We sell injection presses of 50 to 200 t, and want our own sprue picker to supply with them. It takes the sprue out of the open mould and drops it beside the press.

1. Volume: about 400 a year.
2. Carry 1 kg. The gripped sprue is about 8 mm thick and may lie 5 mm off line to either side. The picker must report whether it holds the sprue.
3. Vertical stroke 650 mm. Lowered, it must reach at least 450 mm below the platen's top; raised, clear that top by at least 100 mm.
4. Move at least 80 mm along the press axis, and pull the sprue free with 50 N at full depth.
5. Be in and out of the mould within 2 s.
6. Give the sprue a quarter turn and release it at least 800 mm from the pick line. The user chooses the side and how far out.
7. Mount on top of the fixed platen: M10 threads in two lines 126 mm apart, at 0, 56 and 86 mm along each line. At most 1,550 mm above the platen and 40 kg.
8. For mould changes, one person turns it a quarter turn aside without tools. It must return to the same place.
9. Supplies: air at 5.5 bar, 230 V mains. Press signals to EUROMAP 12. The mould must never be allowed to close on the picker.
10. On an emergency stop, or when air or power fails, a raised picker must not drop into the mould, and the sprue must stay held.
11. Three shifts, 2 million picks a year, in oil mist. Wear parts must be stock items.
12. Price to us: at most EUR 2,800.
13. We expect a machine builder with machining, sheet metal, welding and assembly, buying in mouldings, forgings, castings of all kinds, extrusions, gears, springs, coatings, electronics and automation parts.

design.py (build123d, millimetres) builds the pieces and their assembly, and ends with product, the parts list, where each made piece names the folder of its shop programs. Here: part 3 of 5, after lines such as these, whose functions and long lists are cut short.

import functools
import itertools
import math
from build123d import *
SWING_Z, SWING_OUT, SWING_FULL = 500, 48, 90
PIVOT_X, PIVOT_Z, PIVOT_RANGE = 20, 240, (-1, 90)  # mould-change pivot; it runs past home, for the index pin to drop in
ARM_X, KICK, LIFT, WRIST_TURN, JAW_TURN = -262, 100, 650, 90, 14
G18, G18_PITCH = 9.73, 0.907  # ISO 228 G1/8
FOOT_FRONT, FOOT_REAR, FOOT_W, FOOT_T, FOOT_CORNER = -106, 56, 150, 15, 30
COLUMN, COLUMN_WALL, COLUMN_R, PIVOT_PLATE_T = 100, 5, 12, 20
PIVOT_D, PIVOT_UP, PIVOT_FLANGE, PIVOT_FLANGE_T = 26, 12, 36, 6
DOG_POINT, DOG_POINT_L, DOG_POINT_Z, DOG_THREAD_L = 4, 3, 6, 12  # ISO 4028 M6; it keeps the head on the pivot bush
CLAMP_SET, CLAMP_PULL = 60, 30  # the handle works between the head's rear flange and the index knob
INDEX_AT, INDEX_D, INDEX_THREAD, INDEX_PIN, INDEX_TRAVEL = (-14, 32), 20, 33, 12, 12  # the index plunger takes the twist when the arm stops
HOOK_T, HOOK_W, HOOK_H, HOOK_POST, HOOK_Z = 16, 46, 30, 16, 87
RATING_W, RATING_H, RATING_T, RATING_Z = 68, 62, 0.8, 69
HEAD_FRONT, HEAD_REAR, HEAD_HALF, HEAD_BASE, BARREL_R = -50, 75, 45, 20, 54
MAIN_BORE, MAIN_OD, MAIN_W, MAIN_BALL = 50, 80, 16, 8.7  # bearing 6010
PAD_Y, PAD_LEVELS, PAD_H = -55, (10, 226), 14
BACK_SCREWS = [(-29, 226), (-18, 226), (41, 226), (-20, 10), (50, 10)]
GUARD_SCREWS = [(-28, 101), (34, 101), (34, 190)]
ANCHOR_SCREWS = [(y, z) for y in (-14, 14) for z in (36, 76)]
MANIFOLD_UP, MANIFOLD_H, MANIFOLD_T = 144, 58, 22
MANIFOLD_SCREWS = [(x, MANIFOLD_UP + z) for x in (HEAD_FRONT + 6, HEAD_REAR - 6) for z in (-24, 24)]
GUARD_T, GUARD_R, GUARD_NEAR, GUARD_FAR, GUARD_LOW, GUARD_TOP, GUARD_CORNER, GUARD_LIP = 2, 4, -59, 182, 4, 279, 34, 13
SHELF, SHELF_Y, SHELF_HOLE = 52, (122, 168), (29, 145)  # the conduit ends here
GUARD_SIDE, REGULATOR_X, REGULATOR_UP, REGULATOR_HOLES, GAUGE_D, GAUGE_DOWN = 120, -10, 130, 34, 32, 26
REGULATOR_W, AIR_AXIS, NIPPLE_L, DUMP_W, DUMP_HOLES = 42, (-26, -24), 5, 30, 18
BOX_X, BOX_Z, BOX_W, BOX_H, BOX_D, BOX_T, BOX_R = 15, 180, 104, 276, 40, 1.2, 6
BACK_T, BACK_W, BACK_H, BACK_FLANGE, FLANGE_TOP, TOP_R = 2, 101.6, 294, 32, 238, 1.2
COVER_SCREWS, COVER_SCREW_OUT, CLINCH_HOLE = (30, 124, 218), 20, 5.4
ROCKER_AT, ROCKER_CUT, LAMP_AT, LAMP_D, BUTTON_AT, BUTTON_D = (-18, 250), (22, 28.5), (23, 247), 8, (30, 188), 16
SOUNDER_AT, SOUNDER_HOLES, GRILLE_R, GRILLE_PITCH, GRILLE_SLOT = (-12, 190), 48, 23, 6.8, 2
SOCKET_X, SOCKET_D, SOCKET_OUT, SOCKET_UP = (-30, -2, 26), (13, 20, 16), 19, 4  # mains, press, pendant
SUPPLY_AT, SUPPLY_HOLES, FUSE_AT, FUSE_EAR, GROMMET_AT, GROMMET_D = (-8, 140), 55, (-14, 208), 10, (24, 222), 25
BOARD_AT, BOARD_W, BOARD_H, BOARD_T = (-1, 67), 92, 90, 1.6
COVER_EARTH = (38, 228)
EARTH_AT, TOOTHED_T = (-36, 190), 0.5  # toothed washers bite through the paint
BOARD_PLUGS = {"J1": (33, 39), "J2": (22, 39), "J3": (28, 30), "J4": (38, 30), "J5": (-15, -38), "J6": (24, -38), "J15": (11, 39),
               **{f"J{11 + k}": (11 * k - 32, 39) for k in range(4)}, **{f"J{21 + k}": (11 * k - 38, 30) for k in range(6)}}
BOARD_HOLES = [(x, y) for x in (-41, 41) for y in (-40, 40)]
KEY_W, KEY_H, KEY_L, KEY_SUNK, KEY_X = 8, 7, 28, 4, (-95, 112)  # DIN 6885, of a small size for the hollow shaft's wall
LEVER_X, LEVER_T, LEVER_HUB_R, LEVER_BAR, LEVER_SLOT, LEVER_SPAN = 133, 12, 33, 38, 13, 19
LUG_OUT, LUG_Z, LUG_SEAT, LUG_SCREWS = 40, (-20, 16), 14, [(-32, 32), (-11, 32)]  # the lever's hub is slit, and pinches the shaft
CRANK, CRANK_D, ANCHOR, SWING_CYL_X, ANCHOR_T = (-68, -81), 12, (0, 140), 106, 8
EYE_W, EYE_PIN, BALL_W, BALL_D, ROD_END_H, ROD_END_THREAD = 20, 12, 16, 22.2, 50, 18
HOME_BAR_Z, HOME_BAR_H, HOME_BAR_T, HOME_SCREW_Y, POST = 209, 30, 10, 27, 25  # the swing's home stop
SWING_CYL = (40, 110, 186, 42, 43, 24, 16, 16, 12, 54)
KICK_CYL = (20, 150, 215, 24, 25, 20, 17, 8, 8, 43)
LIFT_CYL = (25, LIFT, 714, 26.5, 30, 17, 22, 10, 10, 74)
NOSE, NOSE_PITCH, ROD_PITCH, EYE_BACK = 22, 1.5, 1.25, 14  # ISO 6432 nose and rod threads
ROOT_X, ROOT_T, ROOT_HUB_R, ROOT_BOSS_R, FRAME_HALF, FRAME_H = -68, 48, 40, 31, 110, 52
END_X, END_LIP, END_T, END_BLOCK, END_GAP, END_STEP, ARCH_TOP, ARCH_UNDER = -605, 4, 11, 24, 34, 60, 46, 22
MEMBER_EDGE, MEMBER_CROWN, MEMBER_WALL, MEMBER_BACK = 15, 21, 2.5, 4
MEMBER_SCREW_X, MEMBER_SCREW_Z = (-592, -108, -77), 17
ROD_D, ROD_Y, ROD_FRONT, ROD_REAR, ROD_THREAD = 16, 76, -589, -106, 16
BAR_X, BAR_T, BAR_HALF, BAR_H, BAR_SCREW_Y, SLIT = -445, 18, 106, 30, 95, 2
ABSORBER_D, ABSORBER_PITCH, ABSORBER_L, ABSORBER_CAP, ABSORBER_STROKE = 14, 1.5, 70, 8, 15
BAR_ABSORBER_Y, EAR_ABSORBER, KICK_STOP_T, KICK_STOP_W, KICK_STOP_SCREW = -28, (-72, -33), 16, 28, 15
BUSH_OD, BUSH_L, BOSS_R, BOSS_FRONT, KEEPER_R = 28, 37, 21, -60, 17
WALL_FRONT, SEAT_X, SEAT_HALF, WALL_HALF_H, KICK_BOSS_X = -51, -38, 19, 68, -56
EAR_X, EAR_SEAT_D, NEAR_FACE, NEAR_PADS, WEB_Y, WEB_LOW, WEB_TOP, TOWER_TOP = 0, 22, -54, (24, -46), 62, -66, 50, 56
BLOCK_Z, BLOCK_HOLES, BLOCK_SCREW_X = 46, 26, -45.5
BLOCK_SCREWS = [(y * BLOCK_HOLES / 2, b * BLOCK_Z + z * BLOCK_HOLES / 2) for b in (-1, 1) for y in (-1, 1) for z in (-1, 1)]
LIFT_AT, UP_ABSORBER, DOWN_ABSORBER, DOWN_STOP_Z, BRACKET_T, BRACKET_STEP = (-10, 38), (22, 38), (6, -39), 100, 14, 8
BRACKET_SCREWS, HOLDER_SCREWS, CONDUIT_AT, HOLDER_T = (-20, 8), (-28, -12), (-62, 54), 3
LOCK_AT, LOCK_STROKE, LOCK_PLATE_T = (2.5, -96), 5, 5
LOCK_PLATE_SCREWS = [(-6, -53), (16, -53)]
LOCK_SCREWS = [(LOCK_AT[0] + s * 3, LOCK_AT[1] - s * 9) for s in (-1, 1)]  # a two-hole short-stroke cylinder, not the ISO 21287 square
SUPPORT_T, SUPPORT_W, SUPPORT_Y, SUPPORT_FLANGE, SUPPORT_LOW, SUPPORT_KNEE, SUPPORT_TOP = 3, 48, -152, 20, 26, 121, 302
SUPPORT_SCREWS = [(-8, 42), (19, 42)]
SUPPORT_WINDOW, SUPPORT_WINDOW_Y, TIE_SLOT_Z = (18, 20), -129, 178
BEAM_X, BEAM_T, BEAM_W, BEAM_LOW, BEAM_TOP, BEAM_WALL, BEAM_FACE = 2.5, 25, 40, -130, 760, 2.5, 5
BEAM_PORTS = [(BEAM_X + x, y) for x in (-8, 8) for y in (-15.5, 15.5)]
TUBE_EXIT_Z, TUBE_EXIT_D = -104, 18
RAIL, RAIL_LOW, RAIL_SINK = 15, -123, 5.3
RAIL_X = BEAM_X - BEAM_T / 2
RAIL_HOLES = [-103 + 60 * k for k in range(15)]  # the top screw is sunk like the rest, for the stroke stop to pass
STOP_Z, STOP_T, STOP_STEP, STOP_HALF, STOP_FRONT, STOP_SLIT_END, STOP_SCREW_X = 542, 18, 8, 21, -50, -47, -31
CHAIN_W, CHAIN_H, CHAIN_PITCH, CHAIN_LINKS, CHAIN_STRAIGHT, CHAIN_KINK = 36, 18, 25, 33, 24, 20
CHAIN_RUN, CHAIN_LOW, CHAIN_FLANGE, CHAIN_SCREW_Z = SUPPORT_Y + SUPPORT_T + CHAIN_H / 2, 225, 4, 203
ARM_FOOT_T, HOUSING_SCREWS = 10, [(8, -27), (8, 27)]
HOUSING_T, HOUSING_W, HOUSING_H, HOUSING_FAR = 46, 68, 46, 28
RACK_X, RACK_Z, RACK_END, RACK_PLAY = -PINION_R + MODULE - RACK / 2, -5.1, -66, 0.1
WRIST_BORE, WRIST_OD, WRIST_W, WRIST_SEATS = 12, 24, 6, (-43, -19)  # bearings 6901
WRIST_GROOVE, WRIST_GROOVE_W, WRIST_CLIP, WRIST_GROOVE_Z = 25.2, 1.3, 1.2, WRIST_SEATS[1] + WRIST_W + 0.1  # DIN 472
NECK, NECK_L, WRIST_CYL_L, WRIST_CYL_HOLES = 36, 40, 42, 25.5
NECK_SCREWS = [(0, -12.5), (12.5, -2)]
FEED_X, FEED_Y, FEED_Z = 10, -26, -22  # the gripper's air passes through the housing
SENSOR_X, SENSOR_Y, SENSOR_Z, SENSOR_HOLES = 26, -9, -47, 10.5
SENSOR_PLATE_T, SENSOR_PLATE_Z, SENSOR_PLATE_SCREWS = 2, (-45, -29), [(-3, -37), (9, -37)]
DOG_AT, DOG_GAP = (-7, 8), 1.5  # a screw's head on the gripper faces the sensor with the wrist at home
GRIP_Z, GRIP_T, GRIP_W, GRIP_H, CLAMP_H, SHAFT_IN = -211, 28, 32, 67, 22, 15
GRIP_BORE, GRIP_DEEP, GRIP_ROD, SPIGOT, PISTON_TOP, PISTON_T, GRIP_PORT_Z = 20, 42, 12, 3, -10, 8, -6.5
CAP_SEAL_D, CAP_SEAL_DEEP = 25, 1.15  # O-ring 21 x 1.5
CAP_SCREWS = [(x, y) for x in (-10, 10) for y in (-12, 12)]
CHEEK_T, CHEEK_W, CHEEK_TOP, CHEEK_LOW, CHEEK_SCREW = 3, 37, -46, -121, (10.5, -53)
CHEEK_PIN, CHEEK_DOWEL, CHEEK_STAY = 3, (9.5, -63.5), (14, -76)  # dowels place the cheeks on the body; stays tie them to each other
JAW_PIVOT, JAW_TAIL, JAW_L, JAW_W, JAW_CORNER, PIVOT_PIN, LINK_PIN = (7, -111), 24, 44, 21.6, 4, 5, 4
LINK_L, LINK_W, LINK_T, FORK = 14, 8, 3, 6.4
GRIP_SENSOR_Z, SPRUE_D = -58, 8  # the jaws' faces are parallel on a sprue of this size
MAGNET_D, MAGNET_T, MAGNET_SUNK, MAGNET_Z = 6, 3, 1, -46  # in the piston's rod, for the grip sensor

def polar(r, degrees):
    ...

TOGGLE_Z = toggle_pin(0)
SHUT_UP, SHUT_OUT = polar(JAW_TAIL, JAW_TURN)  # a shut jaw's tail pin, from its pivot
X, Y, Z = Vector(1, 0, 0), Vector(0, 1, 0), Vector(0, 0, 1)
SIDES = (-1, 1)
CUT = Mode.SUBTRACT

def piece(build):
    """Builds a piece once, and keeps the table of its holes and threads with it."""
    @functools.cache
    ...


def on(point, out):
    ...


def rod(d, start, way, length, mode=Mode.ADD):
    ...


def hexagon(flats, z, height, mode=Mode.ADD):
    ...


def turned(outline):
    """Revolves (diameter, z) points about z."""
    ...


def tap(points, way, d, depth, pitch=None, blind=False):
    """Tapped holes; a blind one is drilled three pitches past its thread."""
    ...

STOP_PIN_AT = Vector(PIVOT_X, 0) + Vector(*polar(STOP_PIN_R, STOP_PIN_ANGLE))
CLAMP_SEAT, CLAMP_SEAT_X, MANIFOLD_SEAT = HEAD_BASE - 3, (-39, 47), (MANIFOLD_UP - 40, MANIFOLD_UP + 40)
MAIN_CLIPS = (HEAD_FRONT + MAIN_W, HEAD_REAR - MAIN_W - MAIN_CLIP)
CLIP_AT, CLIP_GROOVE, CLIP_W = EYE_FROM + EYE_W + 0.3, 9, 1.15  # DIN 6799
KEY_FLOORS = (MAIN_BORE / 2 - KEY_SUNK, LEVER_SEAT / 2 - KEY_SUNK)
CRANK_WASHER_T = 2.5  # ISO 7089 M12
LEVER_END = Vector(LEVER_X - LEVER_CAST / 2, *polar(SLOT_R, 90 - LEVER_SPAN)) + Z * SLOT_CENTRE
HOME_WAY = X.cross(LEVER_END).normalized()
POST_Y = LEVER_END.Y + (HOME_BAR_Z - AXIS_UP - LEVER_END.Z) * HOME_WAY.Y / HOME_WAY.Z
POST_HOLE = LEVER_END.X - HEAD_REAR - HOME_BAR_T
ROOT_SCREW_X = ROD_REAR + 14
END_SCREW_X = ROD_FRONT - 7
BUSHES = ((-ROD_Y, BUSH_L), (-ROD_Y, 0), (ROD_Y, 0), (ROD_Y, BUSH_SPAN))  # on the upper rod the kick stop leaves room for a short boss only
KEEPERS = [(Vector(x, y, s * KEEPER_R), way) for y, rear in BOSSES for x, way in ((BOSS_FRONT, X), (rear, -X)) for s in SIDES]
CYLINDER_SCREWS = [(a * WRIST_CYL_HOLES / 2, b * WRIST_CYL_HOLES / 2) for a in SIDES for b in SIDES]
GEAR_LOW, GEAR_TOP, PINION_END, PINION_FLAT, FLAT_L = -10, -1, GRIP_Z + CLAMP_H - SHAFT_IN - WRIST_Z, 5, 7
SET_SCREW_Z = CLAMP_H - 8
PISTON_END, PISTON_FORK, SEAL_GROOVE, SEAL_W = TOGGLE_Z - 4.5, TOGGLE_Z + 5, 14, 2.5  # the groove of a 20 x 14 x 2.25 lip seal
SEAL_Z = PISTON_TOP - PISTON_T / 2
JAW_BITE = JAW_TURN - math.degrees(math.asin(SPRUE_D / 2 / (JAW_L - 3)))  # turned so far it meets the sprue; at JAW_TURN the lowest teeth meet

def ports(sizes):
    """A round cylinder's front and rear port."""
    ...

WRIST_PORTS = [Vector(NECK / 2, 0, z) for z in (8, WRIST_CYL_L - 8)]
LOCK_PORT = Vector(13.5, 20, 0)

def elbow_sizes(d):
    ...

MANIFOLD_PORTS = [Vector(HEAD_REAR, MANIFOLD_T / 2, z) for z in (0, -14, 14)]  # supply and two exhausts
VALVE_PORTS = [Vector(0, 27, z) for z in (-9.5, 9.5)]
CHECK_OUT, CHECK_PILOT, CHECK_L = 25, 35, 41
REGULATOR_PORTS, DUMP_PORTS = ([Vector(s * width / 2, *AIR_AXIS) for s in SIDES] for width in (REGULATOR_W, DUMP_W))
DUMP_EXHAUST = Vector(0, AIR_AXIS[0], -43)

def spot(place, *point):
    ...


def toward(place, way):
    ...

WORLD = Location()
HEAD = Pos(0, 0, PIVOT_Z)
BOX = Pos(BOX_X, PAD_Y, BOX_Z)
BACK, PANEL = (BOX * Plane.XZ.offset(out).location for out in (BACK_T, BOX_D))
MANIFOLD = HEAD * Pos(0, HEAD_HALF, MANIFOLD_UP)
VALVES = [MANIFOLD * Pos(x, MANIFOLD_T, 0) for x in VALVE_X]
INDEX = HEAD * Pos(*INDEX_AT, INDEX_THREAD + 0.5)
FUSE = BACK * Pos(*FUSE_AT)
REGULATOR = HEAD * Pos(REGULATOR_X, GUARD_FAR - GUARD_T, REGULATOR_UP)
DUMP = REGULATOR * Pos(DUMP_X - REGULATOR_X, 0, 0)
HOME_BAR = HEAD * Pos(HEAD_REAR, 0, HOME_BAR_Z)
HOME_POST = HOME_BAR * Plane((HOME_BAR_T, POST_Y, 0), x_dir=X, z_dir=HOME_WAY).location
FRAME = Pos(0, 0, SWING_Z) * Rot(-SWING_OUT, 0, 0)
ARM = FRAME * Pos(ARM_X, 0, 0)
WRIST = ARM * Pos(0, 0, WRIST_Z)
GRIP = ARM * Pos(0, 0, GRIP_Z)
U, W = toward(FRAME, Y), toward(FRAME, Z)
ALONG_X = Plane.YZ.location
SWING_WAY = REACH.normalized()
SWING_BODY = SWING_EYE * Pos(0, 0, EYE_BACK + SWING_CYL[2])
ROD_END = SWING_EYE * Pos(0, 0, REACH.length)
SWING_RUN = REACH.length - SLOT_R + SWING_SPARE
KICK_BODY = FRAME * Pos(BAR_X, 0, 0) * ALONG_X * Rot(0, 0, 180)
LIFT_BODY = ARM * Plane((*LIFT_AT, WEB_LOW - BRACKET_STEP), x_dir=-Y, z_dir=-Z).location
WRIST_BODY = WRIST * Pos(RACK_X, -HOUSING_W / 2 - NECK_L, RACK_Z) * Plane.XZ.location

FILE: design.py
ABSORBERS = [
    FRAME * on((ARM_X + WALL_FRONT - 1 - KICK - ABSORBER_CAP, BAR_ABSORBER_Y, 0), X),
    ARM * on((34, *EAR_ABSORBER), X),
    ARM * Pos(*DOWN_ABSORBER, DOWN_STOP_Z - ABSORBER_CAP),
    ARM * on((*UP_ABSORBER, BEAM_LOW + ABSORBER_CAP), -Z),
    Pos(0, 0, SWING_Z) * on(LEVER_END + HOME_WAY * (LEVER_BAR / 2 - 0.1 + ABSORBER_CAP), -HOME_WAY)]  # screwed in or out, it sets the arm plumb
PLUNGERS_OUT = (ABSORBER_STROKE, 0, ABSORBER_STROKE, 0, ABSORBER_STROKE)


def chain_bends(lift):
    """The angle at each of the chain's joints, with the arm so far down: one link rolls over for two pitches of lift."""
    start = CHAIN_STRAIGHT - round(lift / CHAIN_PITCH / 2)
    return [CHAIN_KINK * (start <= k < start + 180 // CHAIN_KINK) for k in range(CHAIN_LINKS + 1)]


CHAIN_TURNS, CHAIN_PINS = list(itertools.accumulate(chain_bends(0)[:-1])), [(CHAIN_RUN, CHAIN_LOW)]
for turn in CHAIN_TURNS:
    CHAIN_PINS.append(tuple(a + b for a, b in zip(CHAIN_PINS[-1], polar(CHAIN_PITCH, 90 - turn))))
CHAIN_PLACES = [ARM * Pos(BEAM_X, *pin) * Rot(-turn, 0, 0) for pin, turn in zip(CHAIN_PINS, CHAIN_TURNS)]
ROLLING = range(chain_bends(LIFT).index(CHAIN_KINK), CHAIN_LINKS)  # the links below these stay straight
CHAIN_BODIES = [f"chain link {k + 1}" if k in ROLLING else "carriage" for k in range(CHAIN_LINKS)] + ["arm"]
HALF_TURNS = [Rot(0, 0, 0), Rot(0, 0, 180)]
LINK_LEAN = math.degrees(math.asin(JAW_PIVOT[0] / LINK_L))
LINK_TURN = math.degrees(math.asin((JAW_PIVOT[0] + SHUT_OUT) / LINK_L)) - LINK_LEAN
TAIL_Z = JAW_PIVOT[1] + JAW_TAIL
SOUNDER_SCREWS = [PANEL * Pos(*SOUNDER_AT) * p for p in GridLocations(SOUNDER_HOLES, SOUNDER_HOLES, 2, 2)]
EARTHS = [BACK * Pos(*EARTH_AT), PANEL * on((*COVER_EARTH, -BOX_T), -Z)]
SOCKETS = [BOX * on((x, -SOCKET_OUT, SOCKET_UP), -Z) for x in SOCKET_X]


@piece
def make_rod_end():
    with BuildPart() as eye:
        rod(30, (-6, 0, 0), X, 12)
        turned([(0, -ROD_END_H), (17.5, -ROD_END_H), (17.5, -17), (11.5, -13), (0, -13)])
        hexagon(19, -ROD_END_H, 6.5)
        Sphere(BALL_D / 2 + 0.03, mode=CUT)
        tap([(0, 0, -ROD_END_H)], Z, SWING_CYL[8], ROD_END_THREAD + 6, ROD_PITCH)
    return eye.part


@piece
def make_rod_end_ball():
    with BuildPart() as ball:
        Sphere(BALL_D / 2, rotation=(0, 90, 0))
        Box(BALL_W, 30, 30, mode=Mode.INTERSECT)
        rod(CRANK_D, (-10, 0, 0), X, 20, CUT)
    return ball.part


def over_magnet(sizes, run):
    """Where a switch's band sits, for the switch to lie over the piston when that has run so far."""
    _, stroke, length = sizes[:3]
    return Pos(0, 0, run - (length + stroke) / 2 - 8 + (1 if run < stroke / 2 else -1))


def fitting(place, point, out, tube_way):
    return place * Plane(Vector(point), x_dir=tube_way, z_dir=out).location


PLACES, BODIES = {}, {}


def put(body, name, *places):
    for place in places:
        PLACES.setdefault(name, []).append(place)
        BODIES.setdefault(body, []).append(f"{name}-{len(PLACES[name])}")


def copies(name, part):
    return [place * part for place in PLACES[name]]


def every(*names):
    return [f"{name}-{k + 1}" for name in names for k in range(len(PLACES[name]))]


put("pedestal", "Foot", WORLD)
put("pedestal", "Column", Pos(0, 0, FOOT_T))
put("pedestal", "Pivot plate", HEAD)
put("pedestal", "Pendant hook", Pos(-(COLUMN + HOOK_T) / 2, 0, HOOK_Z))
put("pedestal", "Rating plate", Pos(0, -COLUMN / 2, RATING_Z) * Plane.XZ.location)
put("head", "Clamp washer", HEAD * Pos(PIVOT_X, 0, CLAMP_SEAT))
put("clamp lever", "Clamp lever", HEAD * Pos(PIVOT_X, 0, CLAMP_SEAT + 3) * Rot(0, 0, CLAMP_SET))
put("head", "Head", HEAD)
put("head", "Pivot bush", HEAD * Pos(PIVOT_X, 0, 0))
put("head", "Pivot keeper screw", HEAD * on((PIVOT_X, PIVOT_D / 2 - DOG_POINT_L + 12, DOG_POINT_Z), Y))
put("head", "Pivot stop pin", HEAD * Pos(STOP_PIN_AT - Z * 5))
put("head", "Index plunger", INDEX)
put("head", "Index nut", HEAD * Pos(*INDEX_AT, CLAMP_SEAT) * Rot(0, 0, 30))
put("index pin", "Index pin", INDEX)
put("head", "Main circlip", *[on((x, 0, SWING_Z), X) for x in MAIN_CLIPS])
put("head", "Main bearing outer ring", *[on((x, 0, SWING_Z), X) for x in (HEAD_FRONT, HEAD_REAR - MAIN_W)])
put("head", "Anchor plate", HEAD * Pos(HEAD_REAR, 0, 0))
put("head", "Anchor screw", *[HEAD * on((HEAD_REAR + ANCHOR_T, *p), X) for p in ANCHOR_SCREWS])
put("head", "Anchor boss", on((HEAD_REAR + ANCHOR_T, *ANCHOR), X))
put("head", "Anchor pin", on((HEAD_REAR, *ANCHOR), X))
put("head", "Anchor clip", Pos(HEAD_REAR + CLIP_AT, *ANCHOR) * ALONG_X)
put("head", "Home bar", HOME_BAR)
put("head", "Home post", HOME_POST)
put("head", "Home bar screw", *[HOME_BAR * on((HOME_BAR_T, s * HOME_SCREW_Y, 0), X) for s in SIDES], HOME_BAR * on((0, POST_Y, 0), -X))
put("head", "Valve guard", HEAD * Pos(HEAD_FRONT, 0, 0))
put("head", "Guard screw", *[HEAD * on((HEAD_FRONT - GUARD_T, *p), -X) for p in GUARD_SCREWS])
put("head", "Manifold", MANIFOLD)
put("head", "Manifold screw", *[HEAD * on((x, HEAD_HALF + MANIFOLD_T, z), Y) for x, z in MANIFOLD_SCREWS])
put("head", "Valve", *VALVES)
put("head", "Valve coil", *VALVES)
put("head", "Valve tee", *[fitting(VALVES[3], p, Y, X) for p in VALVE_PORTS])
put("head", "Valve screw", *[valve * on((s * 6, 27, s * 22), Y) for valve in VALVES for s in SIDES])
put("head", "Valve fitting 6", *[VALVES[0] * on(p, Y) for p in VALVE_PORTS])
put("head", "Valve fitting 4", *[VALVES[k] * on(p, Y) for k in (1, 2) for p in VALVE_PORTS][:3])
put("head", "Grip check valve", fitting(VALVES[2], VALVE_PORTS[1], Y, Z))
put("head", "Silencer", *[fitting(MANIFOLD, p, X, Y) for p in MANIFOLD_PORTS[1:]], DUMP * on(DUMP_EXHAUST, -Z))
put("head", "Supply elbow", fitting(MANIFOLD, MANIFOLD_PORTS[0], X, Y), fitting(REGULATOR, REGULATOR_PORTS[0], -X, -Z))
put("head", "Filter regulator", REGULATOR)
put("head", "Regulator screw", *[REGULATOR * on((s * REGULATOR_HOLES / 2, GUARD_T, 0), Y) for s in SIDES])
put("head", "Nipple", REGULATOR * on(REGULATOR_PORTS[1], X))
put("head", "Dump valve", DUMP)
put("head", "Dump valve screw", *[DUMP * on((s * DUMP_HOLES / 2, GUARD_T, AIR_AXIS[1]), Y) for s in SIDES])
put("head", "Supply tee", fitting(DUMP, DUMP_PORTS[1], X, Z))
put("head", "Box back", BOX)
put("head", "Box screw", *[HEAD * on((x, PAD_Y - BACK_T, z), -Y) for x, z in BACK_SCREWS])
put("head", "Box cover", BOX)
put("head", "Toothed washer", *[BOX * on((BOX_W / 2, -COVER_SCREW_OUT, z), X) for z in COVER_SCREWS], *EARTHS)
put("head", "Cover screw", *[p * Pos(0, 0, TOOTHED_T) for p in PLACES["Toothed washer"][:3]])
put("head", "Clinch nut", *[BOX * on((BACK_W / 2 - BACK_T, -COVER_SCREW_OUT, z), -X) for z in COVER_SCREWS])
put("head", "Grommet", BACK * Pos(*GROMMET_AT))
put("head", "Mains fuse", FUSE)
put("head", "Fuse screw", FUSE * Pos(0, -FUSE_EAR, 2.5))
put("head", "Fuse nut", FUSE * on((0, -FUSE_EAR, -BACK_T), -Z))
put("head", "Power supply", BACK * Pos(*SUPPLY_AT))
put("head", "Supply screw", *[BACK * on((SUPPLY_AT[0] + s * SUPPLY_HOLES / 2, SUPPLY_AT[1], -BACK_T), -Z) for s in SIDES])
put("head", "Earth screw", *[p * on((0, 0, -t), -Z) for p, t in zip(EARTHS, (BACK_T, BOX_T))])
put("head", "Earth nut", *[p * Pos(0, 0, TOOTHED_T) for p in EARTHS])
put("head", "Standoff", *[BACK * Pos(*BOARD_AT) * Pos(*p, -BACK_T) for p in BOARD_HOLES])
put("head", "Control board", BACK * Pos(*BOARD_AT, 12 - BACK_T))
put("head", "Board screw", *[PLACES["Control board"][0] * Pos(*p, BOARD_T) for p in BOARD_HOLES])
put("head", "Mains socket", SOCKETS[0])
put("head", "Mains socket nut", SOCKETS[0] * on((0, 0, -BACK_T), -Z))
put("head", "Press socket", SOCKETS[1])
put("head", "Pendant socket", SOCKETS[2])
put("head", "Press socket nut", SOCKETS[1])
put("head", "Panel nut", SOCKETS[2], PANEL * on((*BUTTON_AT, -BOX_T), -Z))
put("head", "Power switch", PANEL * Pos(*ROCKER_AT))
put("head", "Power switch rocker", PANEL * Pos(*ROCKER_AT))
put("head", "Stop button", PANEL * Pos(*BUTTON_AT))
put("head", "Pilot lamp", PANEL * Pos(*LAMP_AT))
put("head", "Lamp nut", PANEL * on((*LAMP_AT, -BOX_T), -Z))
put("head", "Buzzer", PANEL * Pos(*SOUNDER_AT, -BOX_T))
put("head", "Buzzer screw", *SOUNDER_SCREWS)
put("head", "Buzzer nut", *[p * Pos(0, 0, -BOX_T - 4.4) for p in SOUNDER_SCREWS])
put("swing barrel", "Swing cylinder", SWING_BODY)
put("swing barrel", "Swing switch band", *[SWING_BODY * over_magnet(SWING_CYL, run) * Rot(0, 0, -60) for run in (SWING_CYL[1], 0)])
put("swing barrel", "Reed switch", *[p * Pos(0, SWING_CYL[3] / 2, 0) for p in PLACES["Swing switch band"]])
put("swing barrel", "Speed controller", *[fitting(SWING_BODY, p, Y, X + Z) for p in ports(SWING_CYL)])
put("swing rod", "Swing cylinder rod", SWING_BODY * Pos(0, 0, SWING_RUN))
put("swing rod", "Swing rod nut", ROD_END * Pos(0, 0, -ROD_END_H - 6))
put("swing rod", "Rod end", ROD_END)
put("crank pin", "Rod end ball", FRAME * Pos(SWING_CYL_X, *CRANK))
put("crank pin", "Crank bolt", FRAME * on((SWING_CYL_X - BALL_W / 2, *CRANK), -X))
put("crank pin", "Crank spacer", FRAME * on((SWING_CYL_X + BALL_W / 2, *CRANK), X))
put("crank pin", "Crank washer", FRAME * on((LEVER_X - LEVER_T - CRANK_WASHER_T, *CRANK), X))
put("crank pin", "Crank nut", FRAME * on((LEVER_X, *CRANK), X))
put("frame", "Swing lever", FRAME * Pos(LEVER_X, 0, 0))
put("frame", "Lever screw", *[FRAME * Pos(LEVER_X + x, y, LUG_SEAT) for x, y in LUG_SCREWS])
put("frame", "Swing shaft", FRAME * ALONG_X)
put("frame", "Main bearing inner ring", *PLACES["Main bearing outer ring"])
put("frame", "Lock nut", FRAME * on((HEAD_REAR, 0, 0), X))
put("frame", "Key", *[FRAME * Pos(x, 0, z) for x, z in zip(KEY_X, KEY_FLOORS)])
put("frame", "Key screw", FRAME * Pos(KEY_X[0], 0, KEY_FLOORS[0] + KEY_H + 6))
put("frame", "Frame root", FRAME * Pos(ROOT_X, 0, 0))
put("frame", "End plate", FRAME * Pos(END_X, 0, 0))
put("frame", "Scale member", FRAME * Pos(END_X + END_LIP, -FRAME_HALF, 0))
put("frame", "Side member", FRAME * Rot(180, 0, 0) * Pos(END_X + END_LIP, -FRAME_HALF, 0))

put("frame", "Member screw", *[FRAME * on((x, s * (FRAME_HALF + MEMBER_BACK), z * MEMBER_SCREW_Z), Y * s) for s in SIDES for x in MEMBER_SCREW_X for z in SIDES])
put("frame", "Guide rod", *[FRAME * on((ROD_FRONT, s * ROD_Y, 0), X) for s in SIDES])
put("frame", "Rod screw front", *[FRAME * on((END_SCREW_X, s * ROD_Y, 0), -X) for s in SIDES])
put("frame", "Rod screw rear", *[FRAME * on((ROOT_SCREW_X, s * ROD_Y, 0), X) for s in SIDES])
put("frame", "Cross bar", FRAME * Pos(BAR_X, 0, 0))
put("frame", "Kick stop", ARM * Pos(34 + ABSORBER_CAP, -ROD_Y, 0))
put("frame", "Pinch screw", *[FRAME * Pos(BAR_X + BAR_T / 2, s * BAR_SCREW_Y, BAR_H / 2) for s in SIDES], PLACES["Kick stop"][0] * on((KICK_STOP_T / 2, -KICK_STOP_W / 2, KICK_STOP_SCREW), -Y))
put("frame", "Kick cylinder", KICK_BODY)
put("frame", "Kick speed controller", *[fitting(KICK_BODY, p, Y, way) for p, way in zip(ports(KICK_CYL), (-Z, Z))])
put("frame", "Kick switch band", KICK_BODY * over_magnet(KICK_CYL, KICK) * Rot(0, 0, -20))
put("frame", "Reed switch", *[p * Pos(0, KICK_CYL[3] / 2, 0) for p in PLACES["Kick switch band"]])
put("frame", "Kick tie", KICK_BODY * Pos(0, 0, -173) * Rot(0, 0, 130))
put("frame", "Shock absorber", ABSORBERS[0])
put("frame", "Absorber ring", ABSORBERS[0] * Pos(0, 0, 7 - ABSORBER_L))
put("frame", "Absorber nut", fitting(FRAME, (BAR_X, BAR_ABSORBER_Y, 0), -X, Z))
put("carriage", "Carriage", ARM)
put("carriage", "Shock absorber", *ABSORBERS[1:4])
put("carriage", "Absorber ring", *[p * Pos(0, 0, 7 - ABSORBER_L) for p in ABSORBERS[1:4]])
put("carriage", "Absorber nut", ARM * on((EAR_X, *EAR_ABSORBER), -X), ARM * Pos(*DOWN_ABSORBER, TOWER_TOP), ARM * on((*UP_ABSORBER, WEB_LOW - BRACKET_T), -Z))
put("head", "Shock absorber", ABSORBERS[4])
put("head", "Absorber ring", ABSORBERS[4] * Pos(0, 0, 7 - ABSORBER_L))
put("head", "Absorber nut", HOME_POST * Pos(POST_HOLE, 0, POST / 2))
put("carriage", "Ball bush", *[ARM * on((BOSS_FRONT + back, y, 0), X) for y, back in BUSHES])
put("carriage", "Bush spacer", ARM * on((BOSS_FRONT + BUSH_L, ROD_Y, 0), X))
put("carriage", "Bush keeper screw", *[ARM * on(point, -way) for point, way in KEEPERS])
put("carriage", "Kick cylinder rod", KICK_BODY * Pos(0, 0, KICK))
put("carriage", "Kick rod nut", ARM * on((KICK_BOSS_X, 0, 0), -X))
put("carriage", "Rail block", *[ARM * Pos(RAIL_X, 0, s * BLOCK_Z) for s in SIDES])
put("carriage", "Rail wiper", *PLACES["Rail block"])
put("carriage", "Block screw", *[ARM * on((BLOCK_SCREW_X, *p), -X) for p in BLOCK_SCREWS])
put("carriage", "Lift bracket", ARM * Pos(0, 0, WEB_LOW))
put("carriage", "Bracket screw", *[ARM * on((x, WEB_Y, WEB_LOW - BRACKET_T), -Z) for x in BRACKET_SCREWS])
put("carriage", "Lift cylinder", LIFT_BODY)
put("carriage", "Nose nut", ARM * Pos(*LIFT_AT, WEB_LOW - BRACKET_T - 7))
put("carriage", "Speed controller", *[fitting(LIFT_BODY, p, Y, way) for p, way in zip(ports(LIFT_CYL), (-Z, Z))])
put("carriage", "Lift switch band", LIFT_BODY * over_magnet(LIFT_CYL, 0) * Rot(0, 0, 80))
put("carriage", "Reed switch", *[p * Pos(0, LIFT_CYL[3] / 2, 0) for p in PLACES["Lift switch band"]])
put("carriage", "Lift tie", *[LIFT_BODY * Pos(0, 0, z) * Rot(0, 0, 200) for z in (-328, -482, -614)])
put("carriage", "Lock plate", ARM * Pos(0, NEAR_FACE, 0))
put("carriage", "Lock plate screw", *[ARM * on((x, NEAR_FACE - LOCK_PLATE_T, z), -Y) for x, z in LOCK_PLATE_SCREWS])
put("carriage", "Lock cylinder", ARM * Pos(LOCK_AT[0], NEAR_FACE, LOCK_AT[1]))
put("carriage", "Lock cylinder screw", *[ARM * on((x, NEAR_FACE - LOCK_PLATE_T, z), -Y) for x, z in LOCK_SCREWS])
put("carriage", "Elbow", fitting(PLACES["Lock cylinder"][0], LOCK_PORT, X, Z))
put("carriage", "Conduit holder", ARM * Pos(0, 0, WEB_TOP))
put("carriage", "Holder screw", *[ARM * Pos(x, WEB_Y, WEB_TOP + HOLDER_T) for x in HOLDER_SCREWS])
put("carriage", "Conduit gland", ARM * Pos(*CONDUIT_AT, WEB_TOP + HOLDER_T))
put("carriage", "Gland nut", ARM * Pos(*CONDUIT_AT, WEB_TOP - 5) * Rot(0, 0, 30))
put("head", "Conduit gland", HEAD * Pos(HEAD_FRONT + SHELF_HOLE[0], SHELF_HOLE[1], GUARD_TOP))
put("head", "Gland nut", PLACES["Conduit gland"][1] * Pos(0, 0, -GUARD_T - 5))
put("carriage", "Chain support", ARM * Pos(BEAM_X, 0, 0))
put("carriage", "Support screw", *[ARM * on((x, NEAR_FACE - SUPPORT_T, z), -Y) for x, z in SUPPORT_SCREWS])
put("carriage", "Chain start", CHAIN_PLACES[0])
for link_body, link_place in zip(CHAIN_BODIES, CHAIN_PLACES):
    put(link_body, "Chain link", link_place)
put("carriage", "Chain screw", *[ARM * on((BEAM_X + s * 9, SUPPORT_Y + SUPPORT_T + 2.5, CHAIN_SCREW_Z), Y) for s in SIDES])
put("carriage", "Chain nut", *[ARM * on((BEAM_X + s * 9, SUPPORT_Y, CHAIN_SCREW_Z), -Y) for s in SIDES])
put("lock pin", "Lock pin", *PLACES["Lock cylinder"])
put("arm", "Arm beam", ARM)
put("arm", "Arm grommet", ARM * on((RAIL_X + BEAM_T, 0, TUBE_EXIT_Z), X))
put("arm", "Rail", ARM * Pos(RAIL_X, 0, 0))
put("arm", "Rail screw", *[ARM * on((RAIL_X - RAIL + RAIL_SINK, 0, z), -X) for z in RAIL_HOLES])
put("arm", "Chain end", ARM * Pos(BEAM_X, CHAIN_PINS[-1][0], BEAM_TOP))
put("arm", "Chain end screw", *[ARM * Pos(*p, BEAM_TOP + CHAIN_FLANGE) for p in BEAM_PORTS])
put("arm", "Arm foot", WRIST)
put("arm", "Arm foot screw", *[WRIST * on((*p, 5.5), -Z) for p in BEAM_PORTS])
put("arm", "Lift cylinder rod", LIFT_BODY)
put("arm", "Rod nut", *[WRIST * Pos(*LIFT_AT, z) for z in (ARM_FOOT_T, -5)])
put("arm", "Wrist housing", WRIST)
put("arm", "Housing screw", *[WRIST * Pos(*p, ARM_FOOT_T) for p in HOUSING_SCREWS])
put("arm", "Wrist bearing outer ring", *[WRIST * Pos(0, 0, z) for z in WRIST_SEATS])
put("arm", "Bearing spacer", WRIST * Pos(0, 0, WRIST_SEATS[0] + WRIST_W))
put("arm", "Wrist circlip", WRIST * Pos(0, 0, WRIST_GROOVE_Z))
put("arm", "Wrist neck", WRIST * Pos(RACK_X, -HOUSING_W / 2, RACK_Z))
put("arm", "Neck screw", *[PLACES["Wrist neck"][0] * on((x, -22, z), -Y) for x, z in NECK_SCREWS])
put("arm", "Wrist cylinder", WRIST_BODY)
put("arm", "Wrist cylinder screw", *[WRIST_BODY * Pos(*p, WRIST_CYL_L - 5) for p in CYLINDER_SCREWS])
put("arm", "Wrist speed controller", *[fitting(WRIST_BODY, p, X, Y) for p in WRIST_PORTS])
put("arm", "Elbow", fitting(WRIST, (HOUSING_T / 2, FEED_Y, FEED_Z), X, Z), fitting(WRIST, (FEED_X, -HOUSING_W / 2, FEED_Z), -Y, X))
put("arm", "Sensor plate", WRIST)
put("arm", "Sensor plate screw", *[WRIST * on((x, -HOUSING_W / 2 - SENSOR_PLATE_T, z), -Y) for x, z in SENSOR_PLATE_SCREWS])
put("arm", "Wrist sensor", WRIST * Pos(SENSOR_X, SENSOR_Y, SENSOR_Z))
put("arm", "Wrist sensor screw", *[PLACES["Wrist sensor"][0] * on((9, s * SENSOR_HOLES / 2, 0), X) for s in SIDES])
put("stroke stop", "Stroke stop", ARM * Pos(0, 0, STOP_Z))
put("stroke stop", "Stop screw", ARM * on((STOP_SCREW_X, -STOP_HALF, STOP_Z + STOP_T / 2), -Y))
put("rack", "Wrist rack", WRIST * Pos(RACK_X, 0, RACK_Z))
put("rack", "Wrist cylinder rod", WRIST_BODY)
put("hand", "Wrist pinion", WRIST)
put("hand", "Wrist bearing inner ring", *PLACES["Wrist bearing outer ring"])
put("hand", "Inner spacer", *PLACES["Bearing spacer"])
put("hand", "Wrist collar", GRIP * Pos(0, 0, CLAMP_H))
put("hand", "Gripper clamp", GRIP)
put("hand", "Clamp set screw", GRIP * on((0, -PINION_FLAT - 10, SET_SCREW_Z), -Y))
put("hand", "Wrist dog", GRIP * on((SENSOR_X - DOG_GAP - 4, *DOG_AT), X))
put("hand", "Dog nut", GRIP * on((GRIP_T / 2, *DOG_AT), X))
put("hand", "Gripper body", GRIP)
put("hand", "Cap seal", GRIP * Pos(0, 0, -CAP_SEAL_DEEP / 2))
put("hand", "Cap screw", *[GRIP * Pos(*p, CLAMP_H - 4) for p in CAP_SCREWS])
put("hand", "Gripper spring", GRIP * Pos(0, 0, -GRIP_DEEP))
put("hand", "Gripper cheek", *[GRIP * turn * Pos(GRIP_T / 2 - CHEEK_T, 0, 0) for turn in HALF_TURNS])
put("hand", "Cheek screw", *[GRIP * turn * on((GRIP_T / 2, s * CHEEK_SCREW[0], CHEEK_SCREW[1]), X) for turn in HALF_TURNS for s in SIDES])
put("hand", "Pivot pin", *[GRIP * on((-GRIP_T / 2, s * JAW_PIVOT[0], JAW_PIVOT[1]), X) for s in SIDES])
put("hand", "Cheek pin", *[GRIP * on((-GRIP_T / 2, s * y, z), X) for y, z in (CHEEK_DOWEL, CHEEK_STAY) for s in SIDES])
put("hand", "Elbow", fitting(GRIP, (GRIP_T / 2, 0, GRIP_PORT_Z), X, -Y))
put("hand", "Grip sensor", GRIP * Pos(0, -GRIP_W / 2, GRIP_SENSOR_Z))
put("hand", "Grip sensor screw", PLACES["Grip sensor"][0] * on((0, -3, 0), -Y))
put("piston", "Gripper piston", GRIP)
put("piston", "Piston seal", GRIP * Pos(0, 0, SEAL_Z - SEAL_W / 2))
put("piston", "Toggle pin", GRIP * on((-10, 0, TOGGLE_Z), X))
put("piston", "Grip magnet", GRIP * on((0, MAGNET_SUNK - GRIP_ROD / 2, MAGNET_Z), Y))
put("far link", "Toggle link", GRIP * Pos(0.05, 0, TOGGLE_Z) * Rot(LINK_LEAN, 0, 0))
put("near link", "Toggle link", GRIP * HALF_TURNS[1] * Pos(0.05, 0, TOGGLE_Z) * Rot(LINK_LEAN, 0, 0))
put("far jaw", "Gripper jaw", GRIP * Pos(0, *JAW_PIVOT) * Rot(JAW_BITE, 0, 0))
put("near jaw", "Gripper jaw", GRIP * HALF_TURNS[1] * Pos(0, *JAW_PIVOT) * Rot(JAW_BITE, 0, 0))
put("far jaw", "Tail pin", GRIP * on((-10, JAW_PIVOT[0], TAIL_Z), X))
put("near jaw", "Tail pin", GRIP * on((-10, -JAW_PIVOT[0], TAIL_Z), X))
put("kick out plunger", "Absorber plunger", ABSORBERS[0] * Pos(0, 0, ABSORBER_STROKE))
put("kick in plunger", "Absorber plunger", ABSORBERS[1])
put("down plunger", "Absorber plunger", ABSORBERS[2] * Pos(0, 0, ABSORBER_STROKE))
put("up plunger", "Absorber plunger", ABSORBERS[3])
put("home plunger", "Absorber plunger", ABSORBERS[4] * Pos(0, 0, ABSORBER_STROKE))


# ---------------------------------------------------------------- tubes and leads
def via(body, place, *points):
    return [(body, spot(place, *p)) for p in points]


def headings(route):
    steps = [(b[1] - a[1]).normalized() for a, b in zip(route, route[1:])]
    spans = [(b[1] - a[1]).length for a, b in zip(route, route[1:])]
    return [steps[0], *((a * p + b * q).normalized() for a, b, p, q in zip(steps, steps[1:], spans, spans[1:])), steps[-1]]


def strand(route, radius, degrees):
    """One line of a bundle that follows route."""
    ways, out = headings(route), []
    side = ways[0].cross(Vector(1, 0.1, 0))
    for (body, point), way in zip(route, ways):
        side = (side - way * side.dot(way)).normalized()
        a, b = polar(radius, degrees)
        out.append((body, point + side * a + way.cross(side) * b))
    return out


def into(body, place, d=None, lead=12):
    """The last stretch of a tube, into a straight fitting, or into an elbow of thread d."""
    if d is None:
        return via(body, place, (0, 0, 16 + lead), (0, 0, 16), (0, 0, 6))
    _, level, out = elbow_sizes(d)
    return via(body, place, (out + lead, 0, level), (out, 0, level), (out - 9, 0, level))


def line(d, *routes, finish="black rubber"):
    route = [point for part in routes for point in part]
    return {"d": d, "finish": finish, "through": [[body, point, way] for (body, point), way in zip(route, headings(route))]}


def plug(name):
    x, y = BOARD_PLUGS[name]
    return via("head", PLACES["Control board"][0], (x + 5 * (y > 0), y + math.copysign(3, y), 21), (x, y, 13), (x, y, BOARD_T + 1))


def valve_port(k, port):
    return into("head", VALVES[k] * on(VALVE_PORTS[port], Y), lead=6)[::-1] + via("head", VALVES[k], (0, 68 - 6 * port, 14 + 16 * port), (0, 68 - 6 * port, 60))


GLAND_AT = (HEAD_FRONT + SHELF_HOLE[0], SHELF_HOLE[1])
CONDUIT = (via("head", WORLD, (*GLAND_AT, 500), (*GLAND_AT, 528), (*GLAND_AT, 548), (-38, 164, 596), (-72, 185, 644)) + via("frame", WORLD, (-125, 206, 658), (-180, 230, 649))
           + via("carriage", ARM, (6, 82, 264), (-49, 78, 212), (*CONDUIT_AT, 110), (*CONDUIT_AT, 62), (*CONDUIT_AT, 38)))
APRON = via("carriage", ARM, (-59, 44, 12), (-59, 32, -22), (-59, 12, -50), (-59, -16, -48), (-59, -42, -24))
UP_THE_ARM = (APRON + via("carriage", ARM, (-59, -48, 12), (-52, -62, 44), (-16, -104, 72), (BEAM_X, SUPPORT_WINDOW_Y, 110), (BEAM_X, SUPPORT_WINDOW_Y - 1, 135), (BEAM_X, -136, 180), (BEAM_X, -139, 230))
              + [(body, spot(place, 0, 0, CHAIN_PITCH / 2)) for body, place in list(zip(CHAIN_BODIES, CHAIN_PLACES))[ROLLING[0] - 1:]]
              + via("arm", ARM, (3.5, 1.5, BEAM_TOP), (2.5, 0, TUBE_EXIT_Z + 40), (2.5, 0, TUBE_EXIT_Z + 15), (7, 0, TUBE_EXIT_Z + 3), (20, 0, TUBE_EXIT_Z - 1)))
INTO_THE_BOX = (via("head", WORLD, (39, 84, 470), (39, 60, 450), (39, 52, 428), (39, 26, 412), (39, 0, 404))
                + via("head", BACK, (*GROMMET_AT, -14), (*GROMMET_AT, 0), (30, 212, 9), (38, 188, 8), (38, 160, 10), (38, 134, 11), (38, 119, 22)))
KICK_LOOP = APRON[:1] + via("carriage", ARM, (-59, 42, -36), (-66, 60, -55)) + via("frame", FRAME, (-345, 82, -62), (-375, 88, -64), (-419, 71, -60), (-457, 48, -50), (-491, 19, -30))


def through_conduit(k):
    return strand(CONDUIT, 3.1, 180 * k) if k < 2 else strand(CONDUIT, 8.3, 36 * k)


def to_the_wrist(k):
    return through_conduit(2 + k) + strand(UP_THE_ARM, 3.5, 72 * k)


def from_the_board(k, name):
    return (strand(INTO_THE_BOX, *((1.6, 120 * k) if k < 3 else (4.2, 45 * k))) + via("head", BACK, (32, 110 - k, 33)) + plug(name))[::-1]


def ties(route, name, head, *stations):
    """Cable ties round a bundle at these of its points."""
    for k in stations:
        (body, point), way = route[k], headings(route)[k]
        put(body, name, Plane(point - way * (BUNDLE_TIE_W / 2), x_dir=head - way * head.dot(way), z_dir=way).location)


BUNDLE_TIE_W = 3.6
ties(KICK_LOOP, "Loop tie", -Z, 2, 4, 5, 6)
ties(UP_THE_ARM, "Bundle tie", -X, 3, 4, 7)
SPEED, KICK_SPEED, WRIST_SPEED, ELBOWS, TEES = (PLACES[name] for name in ("Speed controller", "Kick speed controller", "Wrist speed controller", "Elbow", "Valve tee"))
SUPPLY_TEE = PLACES["Supply tee"][0]
BESIDE_LIFT = [(LIFT_AT[0] - 11, LIFT_AT[1] + 14, z) for z in (220, 400, 530)]
CABLES = [
    line(26, CONDUIT[1:-1], finish="black plastic"),  # corrugated conduit
    line(8, into("head", SUPPLY_TEE * Pos(0, 0, 10), lead=4)[::-1], via("head", WORLD, (95, 132, 358)), into("head", PLACES["Supply elbow"][0], G18, 20)),
    # lift
    line(6, valve_port(0, 0), through_conduit(0), via("carriage", ARM, (-60, 48, 5), (-59, 47, -15), (-46, 43, -30)), into("carriage", SPEED[2], G18, 3)),
    line(6, valve_port(0, 1), through_conduit(1), via("carriage", ARM, (-70, 38, 22), (-66, 20, 42), (-58, 26, 90), (-30, 46, 160), *BESIDE_LIFT), into("carriage", SPEED[3], G18)),
    # kick
    line(4, valve_port(1, 0), through_conduit(7), strand(KICK_LOOP[:-1], 2.5, 0), via("frame", FRAME, (-494, 24, -32)), into("frame", KICK_SPEED[0], G18, 16)),
    line(4, valve_port(1, 1), through_conduit(8), strand(KICK_LOOP, 2.5, 120), via("frame", FRAME, (-510, 8, -20), (-545, 7, -15), (-590, 3, -17)), into("frame", KICK_SPEED[1], G18)),
    # wrist and grip
    *[line(4, into("head", TEES[1 - k], G18, 5)[::-1], via("head", WORLD, (88 + 4 * k, 114, 403 - 8 * k), (72, 130, 418 - 5 * k), (42, 138, 446 - 5 * k), (-4, 145, 472 - 5 * k)), to_the_wrist(k),
           via("arm", ARM, (36, -16, -104 + 5 * k), (34, -56, -112 + 5 * k), (22, -72 - 24 * k, -110 + 3 * k)), into("arm", WRIST_SPEED[k], 5, 6)) for k in (0, 1)],
    line(4, via("head", PLACES["Grip check valve"][0], (8, 0, CHECK_OUT), (17, 0, CHECK_OUT), (23, 0, CHECK_OUT)), via("head", VALVES[2], (0, 27 + CHECK_OUT, 60)),
         to_the_wrist(2), via("arm", ARM, (33, -10, -114)), into("arm", ELBOWS[1], 5)),
    line(4, into("head", PLACES["Valve fitting 4"][2], lead=8)[::-1],  # the check valve's pilot
         via("head", PLACES["Grip check valve"][0], (-16, 0, CHECK_PILOT - 3), (-8.5, 0, CHECK_PILOT), (-6.5, 0, CHECK_PILOT), (0, 0, CHECK_PILOT))),
    line(4, into("arm", ELBOWS[2], 5)[::-1], via("arm", ARM, (56, -52, -175), (54, -56, -200), (30, -46, -216)), into("hand", ELBOWS[3], 5, 10)),
    # drop lock
    line(4, into("head", SUPPLY_TEE, G18, 40)[::-1], via("head", WORLD, (42, 154, 450), (-4, 150, 470)), through_conduit(9), strand(APRON[:4], 7, 0),
         via("carriage", ARM, (-54, -40, -42), (-36, -52, -24), (-22, -54, -44), (-21, -52, -104), (-8, -46, -122), (14, -38, -124)), into("carriage", ELBOWS[0], 5, 3)),
    # swing
    *[line(6, into("head", TEES[1 - k] * Pos(0, 0, 10), lead=5)[::-1], via("head", WORLD, (74, 142, 392 - 19 * k), (112, 122 - 8 * k, 372 - 24 * k), *way), into("swing barrel", SPEED[k], G18))
      for k, way in enumerate(([(142, 50, 340), (146, 4, 346)], [(130, 74, 290), (144, 34, 228)]))],
    # valve coils: three cores to each axis, two to the dump valve
    *[line(3, from_the_board(k, f"J{11 + k}"), via("head", valve, (0, 30, 94), (0, 37, 84), (0, 37, 71))) for k, valve in enumerate(VALVES)],
    line(2.5, from_the_board(4, "J15"), via("head", WORLD, (38, 120, 476)), via("head", DUMP, (0, AIR_AXIS[0], 70), (0, AIR_AXIS[0], 36), (0, AIR_AXIS[0], 22))),
    # switches: on the swing cylinder, the one at the rod's end is swing out (J22) and the one at the cap is swing in (J21)
    *[line(2.5, from_the_board(5 + k, f"J{22 - k}"), via("head", WORLD, (55, 100, 476 + 3 * k), (68, 108, 434), (104, 84 - 4 * k, 330)), via("swing barrel", p, (0, 17, 50), (0, 4, 34), (0, 3, 22)))
      for k, p in enumerate(PLACES["Reed switch"][:2])],
    line(2.5, from_the_board(7, "J23"), via("head", WORLD, (10, 126, 478)), through_conduit(10), via("carriage", ARM, (-66, 40, 28), (-60, 26, 44), (-52, 30, 90), *[(x + 6, y + 3, z) for x, y, z in BESIDE_LIFT]),
         via("carriage", PLACES["Reed switch"][3], (0, 3, 32), (0, 3, 22))),
    line(2.5, from_the_board(8, "J24"), via("head", WORLD, (10, 129, 478)), through_conduit(11), strand(KICK_LOOP, 2.5, 240), via("frame", PLACES["Reed switch"][2], (0, 5, 34), (0, 3, 22))),
    line(2.5, from_the_board(9, "J25"), via("head", WORLD, (10, 132, 478)), to_the_wrist(3), via("arm", ARM, (34, 0, -118), (36, SENSOR_Y, -160), (35, SENSOR_Y, -182))),
    line(2.5, from_the_board(10, "J26"), via("head", WORLD, (10, 135, 478)), to_the_wrist(4), via("arm", ARM, (38, -12, -118), (42, -38, -160), (59, -54, -180), (60, -58, -204)),
         via("hand", ARM, (28, -44, -230), (4, -22, -244), (0, -19, -255))),
    # mains and earth
    *[line(2, via("head", BACK, (SOCKET_X[0] + 2 * s, 13.5, 17), (SOCKET_X[0] + 2 * s, 20, 19), (-36 + 2 * s, 40, 33), (-44 + 1.1 * s, 150, 33), (-45 + 1.1 * s, 176, 30), *way), finish=f"{colour} plastic")
      for s, colour, way in ((-1, "brown", [(-45, 198, 13), (-37, 208, 6), (-26, 208, 6)]), (1, "blue", [(-40, 218, 10), (-12.5, 238, 5), (-12.5, 244, 14)]))],
    line(2, via("head", BACK, (-2, 208, 6), (6, 209, 6), (4, 222, 4), (-23.5, 236, 4), (-23.5, 244, 14)), finish="brown plastic"),
    *[line(2, via("head", BACK, (-18 + 5.5 * s, 256, 14), (-12 + 5.5 * s, 254, 6), (5 + 1.5 * s, 232, 8), (10 + 1.5 * s, 186, 14), (22 + 3 * s, 170, 31), (23 + 3 * s, 158 + 2 * s, 28), (24 + 2 * s, 156 + 4 * s, 14)), finish=f"{colour} plastic")
      for s, colour in zip(SIDES, ("brown", "blue"))],
    line(2, via("head", BACK, (SOCKET_X[0], 13.5, 20), (SOCKET_X[0], 20, 22), (-31, 40, 33), (-38, 140, 32), (-28, 170, 30), (-32, 184, 12), (*EARTH_AT, 6)), finish="green plastic"),
    line(2, via("head", BACK, (*EARTH_AT, 6), (-20, 180, 12), (6, 176, 16), (14, 166, 32), (20, 148, 30), (22, 143, 14)), finish="green plastic"),
    line(2, via("head", BACK, (*EARTH_AT, 6), (-42, 205, 14), (-40, 255, 10), (-24, 269, 8), (14, 268, 10), (36, 256, 22), (38, 240, 29)), via("head", EARTHS[1], (0, 0, 6)), finish="green plastic"),
    # 24 V, panel and sockets: two cores or more each
    line(3, via("head", BACK, (24, 126, 14), (24, 124, 26)), plug("J1"), finish="red plastic"),
    line(2.5, via("head", BACK, (*BUTTON_AT, 14), (28, 182, 7), (30, 172, 14), (35, 158, 28), (32, 128, 33)), plug("J2"), finish="red plastic"),
    *[line(1.4, strand(via("head", BACK, (*SOUNDER_AT, 23), (-6, 186, 16), (12, 178, 22), (22, 172, 34), (30, 140, 34)) + plug("J3"), 1, turn), finish=f"{colour} plastic") for turn, colour in ((0, "red"), (180, "black"))],
    line(2.5, via("head", BACK, (*LAMP_AT, 20), (28, 244, 12), (42, 228, 20), (44, 180, 24), (45, 128, 30)), plug("J4"), finish="red plastic"),
    *[line(4, via("head", BACK, (x, 13.5, 17), (x, 18, 20)), plug(name), finish="grey plastic") for x, name in zip(SOCKET_X[1:], ("J5", "J6"))],
]


# ---------------------------------------------------------------- order of assembly
def step(way, travel, *names):
    return {"put": [copy for name in names for copy in (every(name) if name in PLACES else [name])], "from": way, "travel": travel}


def first(*names):
    return {"put": step(Z, 0, *names)["put"]}


def axial(*names, travel=30, sign=1):
    """Each copy along its own axis; those of one name that come the same way share a step."""
    steps = {}
    for copy in first(*names)["put"]:
        name, number = copy.rsplit("-", 1)
        way = toward(PLACES[name][int(number) - 1], Z) * sign
        steps.setdefault((name, *(round(v, 2) for v in way)), step(way, travel))["put"].append(copy)
    return list(steps.values())


def wrapped(*names):
    return [{"put": every(name), "in_place": "tied"} for name in names]


def group(name, *steps):
    return {"group": name, "steps": [s for item in steps for s in (item if isinstance(item, list) else [item])]}

# The index nut and the dog's nut are held by hand until their thread arrives
# No press load passes through balls: the front main bearing goes on its shaft by its inner ring, and the wrist's lower inner ring stands on a tube while the pinion goes in
ORDER = group(
    "picker",
    first("Foot"), step(Z, 30, "Column"), step(Z, 30, "Pivot plate"), step(-X, 30, "Pendant hook"), step(-Y, 20, "Rating plate"),
    group("head", first("Head"), step(-Z, 30, "Pivot stop pin"), step(-X, 30, "Main circlip-1"), step(X, 30, "Main circlip-2")),
    step(Z, 30, "@head"), step(-Z, 270, "Pivot bush"), axial("Pivot keeper screw", travel=45), step(Y, 70, "Clamp washer"), {"put": ["Clamp lever-1"], "path": [Z * 48, Y * 90]},
    step(Y, 40, "Index nut"), {"put": every("Index plunger", "Index pin"), "path": [Z * 40, Y * 50]},
    group("valves", first("Manifold"), axial("Silencer-1", "Silencer-2", "Supply elbow-1"), [step(Y, 40, valve, coil) for valve, coil in zip(every("Valve"), every("Valve coil"))],
          axial("Valve screw", "Valve fitting 6", "Valve fitting 4", "Grip check valve", "Valve tee", travel=40)),
    step(Y, 60, "@valves"), axial("Manifold screw", travel=40),
    group("guard", first("Valve guard"), step(Z, 30, "Conduit gland-2"), step(-Z, 20, "Gland nut-2"),
          group("air unit", first("Filter regulator"), axial("Supply elbow-2", "Nipple"), step(X, 20, "Dump valve"), axial("Supply tee", "Silencer-3")),
          step(-Y, 40, "@air unit"), axial("Regulator screw", "Dump valve screw")),
    step(-X, 160, "@guard"), axial("Guard screw"),
    group("box", first("Box back"), step(Y, 20, "Standoff"), step(-Y, 20, "Grommet"), step(Z, 25, "Press socket", "Pendant socket"), axial("Clinch nut", "Mains socket", "Earth screw-1"),
          axial("Mains socket nut", "Press socket nut", "Panel nut-1", "Toothed washer-4", "Earth nut-1", "Mains fuse", "Fuse screw", "Fuse nut"), step(-Y, 40, "Power supply"), axial("Supply screw")),
    step(-Y, 40, "@box"), axial("Box screw", "Control board", "Board screw"),
    group("cover", first("Box cover"), axial("Earth screw-2", "Toothed washer-5", "Earth nut-2"), step(-Y, 40, "Power switch", "Power switch rocker"), axial("Stop button", "Pilot lamp"), step(Y, 40, "Panel nut-2", "Lamp nut"),
          step(Y, 40, "Buzzer"), axial("Buzzer screw"), step(Y, 40, "Buzzer nut")),
    step(-Y, 60, "@cover"), axial(*every("Toothed washer")[:3], "Cover screw"),
    group("frame",
          first("Swing shaft"), step(W, 20, "Key-1"), step(-X, 70, "Frame root"), axial("Key screw"), step(X, 200, "Main bearing outer ring-1", "Main bearing inner ring-1"),
          step(-X, 30, "Guide rod"), axial("Rod screw rear", travel=60),
          step(-X, 400, "Kick stop"), axial("Pinch screw-3", travel=40),
          group("carriage", first("Carriage"), step(-X, 90, "Ball bush-1", "Ball bush-3"), step(-X, 50, "Ball bush-2"), step(X, 130, "Bush spacer"), step(X, 50, "Ball bush-4"), axial("Bush keeper screw", travel=12),
                step(-X, 90, "Shock absorber-2", "Absorber ring-2", "Absorber plunger-2"), step(-X, 50, "Absorber nut-2"),
                step(W, 60, "Shock absorber-3", "Absorber ring-3", "Absorber plunger-3"), step(W, 70, "Absorber nut-3"),
                group("holder", first("Conduit holder"), step(W, 30, "Conduit gland-1"), step(-W, 20, "Gland nut-1")), step(W, 40, "@holder"), axial("Holder screw")),
          step(-X, 400, "@carriage"),
          group("bar", first("Cross bar"), step(-X, 90, "Shock absorber-1", "Absorber ring-1", "Absorber plunger-1"), step(-X, 60, "Absorber nut-1"),
                step(-X, 170, "Kick cylinder", "Kick cylinder rod"), step(X, 30, "Kick rod nut"), axial("Kick speed controller"), step(-W, 20, "Reed switch-3"), wrapped("Kick switch band", "Kick tie")),
          step(-X, 320, "@bar"), axial("Pinch screw-1", "Pinch screw-2", travel=40), step(-X, 100, "End plate"), axial("Rod screw front", travel=40),
          step(-U, 30, "Scale member"), step(U, 30, "Side member"), axial("Member screw", travel=40)),
    step(-X, 200, "@frame"), step(X, 80, "Main bearing outer ring-2", "Main bearing inner ring-2"), step(X, 70, "Lock nut"), step(W, 20, "Key-2"),
    group("anchor", first("Anchor plate"), step(X, 20, "Anchor boss"), step(X, 50, "Anchor pin")), step(X, 30, "@anchor"), axial("Anchor screw"),
    group("home stop", first("Home bar"), step(X, 20, "Home post"), axial("Home bar screw-3"), step(HOME_WAY, 80, "Shock absorber-5", "Absorber ring-5", "Absorber plunger-5"), step(HOME_WAY, 50, "Absorber nut-5")),
    step(X, 70, "@home stop"), axial("Home bar screw-1", "Home bar screw-2", travel=80),
    group("lever", first("Swing cylinder", "Swing cylinder rod"), step(SWING_WAY, 40, "Swing rod nut"), step(SWING_WAY, 30, "Rod end", "Rod end ball"),
          axial("Speed controller-1", "Speed controller-2"), step(X, 20, "Reed switch-1", "Reed switch-2"), wrapped("Swing switch band"), axial("Crank bolt", travel=60),
          [step(X, 60, name) for name in ("Crank spacer", "Crank washer", "Swing lever", "Crank nut")]),
    step(X, 70, "@lever"), axial("Lever screw"), step(-Z, 20, "Anchor clip"),
    group("lift cylinder", first("Lift cylinder", "Lift cylinder rod"), step(-W, 90, "Lift bracket"), step(-W, 90, "Nose nut"), step(-W, 40, "Rod nut-1"),  # a socket reaches the nose nut on the bench
          step(U, 20, "Reed switch-4"), wrapped("Lift switch band", "Lift tie")),
    {"put": ["@lift cylinder"], "path": [-W * 2, X * 80, -U * 10, -W * 720]}, axial("Bracket screw"), step(-W, 60, "Shock absorber-4", "Absorber ring-4", "Absorber plunger-4"), step(-W, 70, "Absorber nut-4"),
    group("beam", first("Arm beam"), step(X, 20, "Arm grommet"), step(-X, 20, "Rail"), axial("Rail screw"), step(-W, 20, "Arm foot"), axial("Arm foot screw"),
          step(W, 860, "Rail block-1", "Rail wiper-1"), step(W, 770, "Rail block-2", "Rail wiper-2")),
    {"put": ["@beam"], "path": [-W * 920]}, {"put": every("Block screw"), "path": [-X * 30, U * 2 - W * 160]}, step(-W, 30, "Rod nut-2"), axial("Speed controller-3", "Speed controller-4"),
    group("wrist", first("Wrist housing"), step(W, 50, "Wrist bearing outer ring-1", "Wrist bearing inner ring-1"), step(W, 50, "Bearing spacer"), step(W, 50, "Inner spacer"),
          step(W, 30, "Wrist bearing outer ring-2", "Wrist bearing inner ring-2"), step(W, 20, "Wrist circlip"), step(W, 70, "Wrist pinion"), step(W, 20, "Wrist rack"),
          axial("Elbow-2", "Elbow-3"), step(-U, 50, "Wrist neck"), axial("Neck screw", travel=60), step(-U, 40, "Wrist cylinder", "Wrist cylinder rod"),
          axial("Wrist cylinder screw", "Wrist speed controller", travel=60), step(-U, 50, "Sensor plate"), axial("Sensor plate screw"), step(X, 20, "Wrist sensor"), axial("Wrist sensor screw")),
    step(-W, 30, "@wrist"), {"put": every("Housing screw"), "path": [W * 22, -U * 1.5, X * 70, -W * 120]},
    group("lock", first("Lock plate"), step(U, 20, "Lock cylinder", "Lock pin"), axial("Lock cylinder screw", "Elbow-1")), step(-U, 50, "@lock"), axial("Lock plate screw"),
    step(W, 230, "Stroke stop"), axial("Stop screw", travel=40), step(W, 60, "Chain support"), axial("Support screw", travel=15),
    step(W, 130, "Chain start", "Chain end"), {"put": every("Chain screw"), "path": [U * 30, X * 80]}, axial("Chain end screw", "Chain nut", travel=25),
    [{"put": [link], "in_place": "opened"} for link in every("Chain link")],
    group("gripper",
          group("cylinder", first("Gripper body"), step(W, 50, "Gripper spring"), group("piston", first("Gripper piston"), step(W, 20, "Piston seal"), step(-U, 10, "Grip magnet")), step(W, 90, "@piston")), first("@cylinder"),
          step(-W, 20, "Toggle link-1"), step(-W, 20, "Toggle link-2"), step(-X, 30, "Toggle pin"), step(U, 30, "Gripper jaw-1"), step(-U, 30, "Gripper jaw-2"), step(-X, 30, "Tail pin"),
          step(X, 20, "Gripper cheek-1"), step(-X, 20, "Gripper cheek-2"), step(-X, 40, "Pivot pin", "Cheek pin"), axial("Cheek screw"), step(W, 20, "Cap seal"), step(W, 20, "Gripper clamp"),
          axial("Cap screw", "Elbow-4", "Dog nut", "Wrist dog", travel=40), step(-U, 20, "Grip sensor"), axial("Grip sensor screw")),
    step(-W, 30, "Wrist collar"), step(-W, 40, "@gripper"), axial("Clamp set screw"), wrapped("Loop tie", "Bundle tie"),
)["steps"]
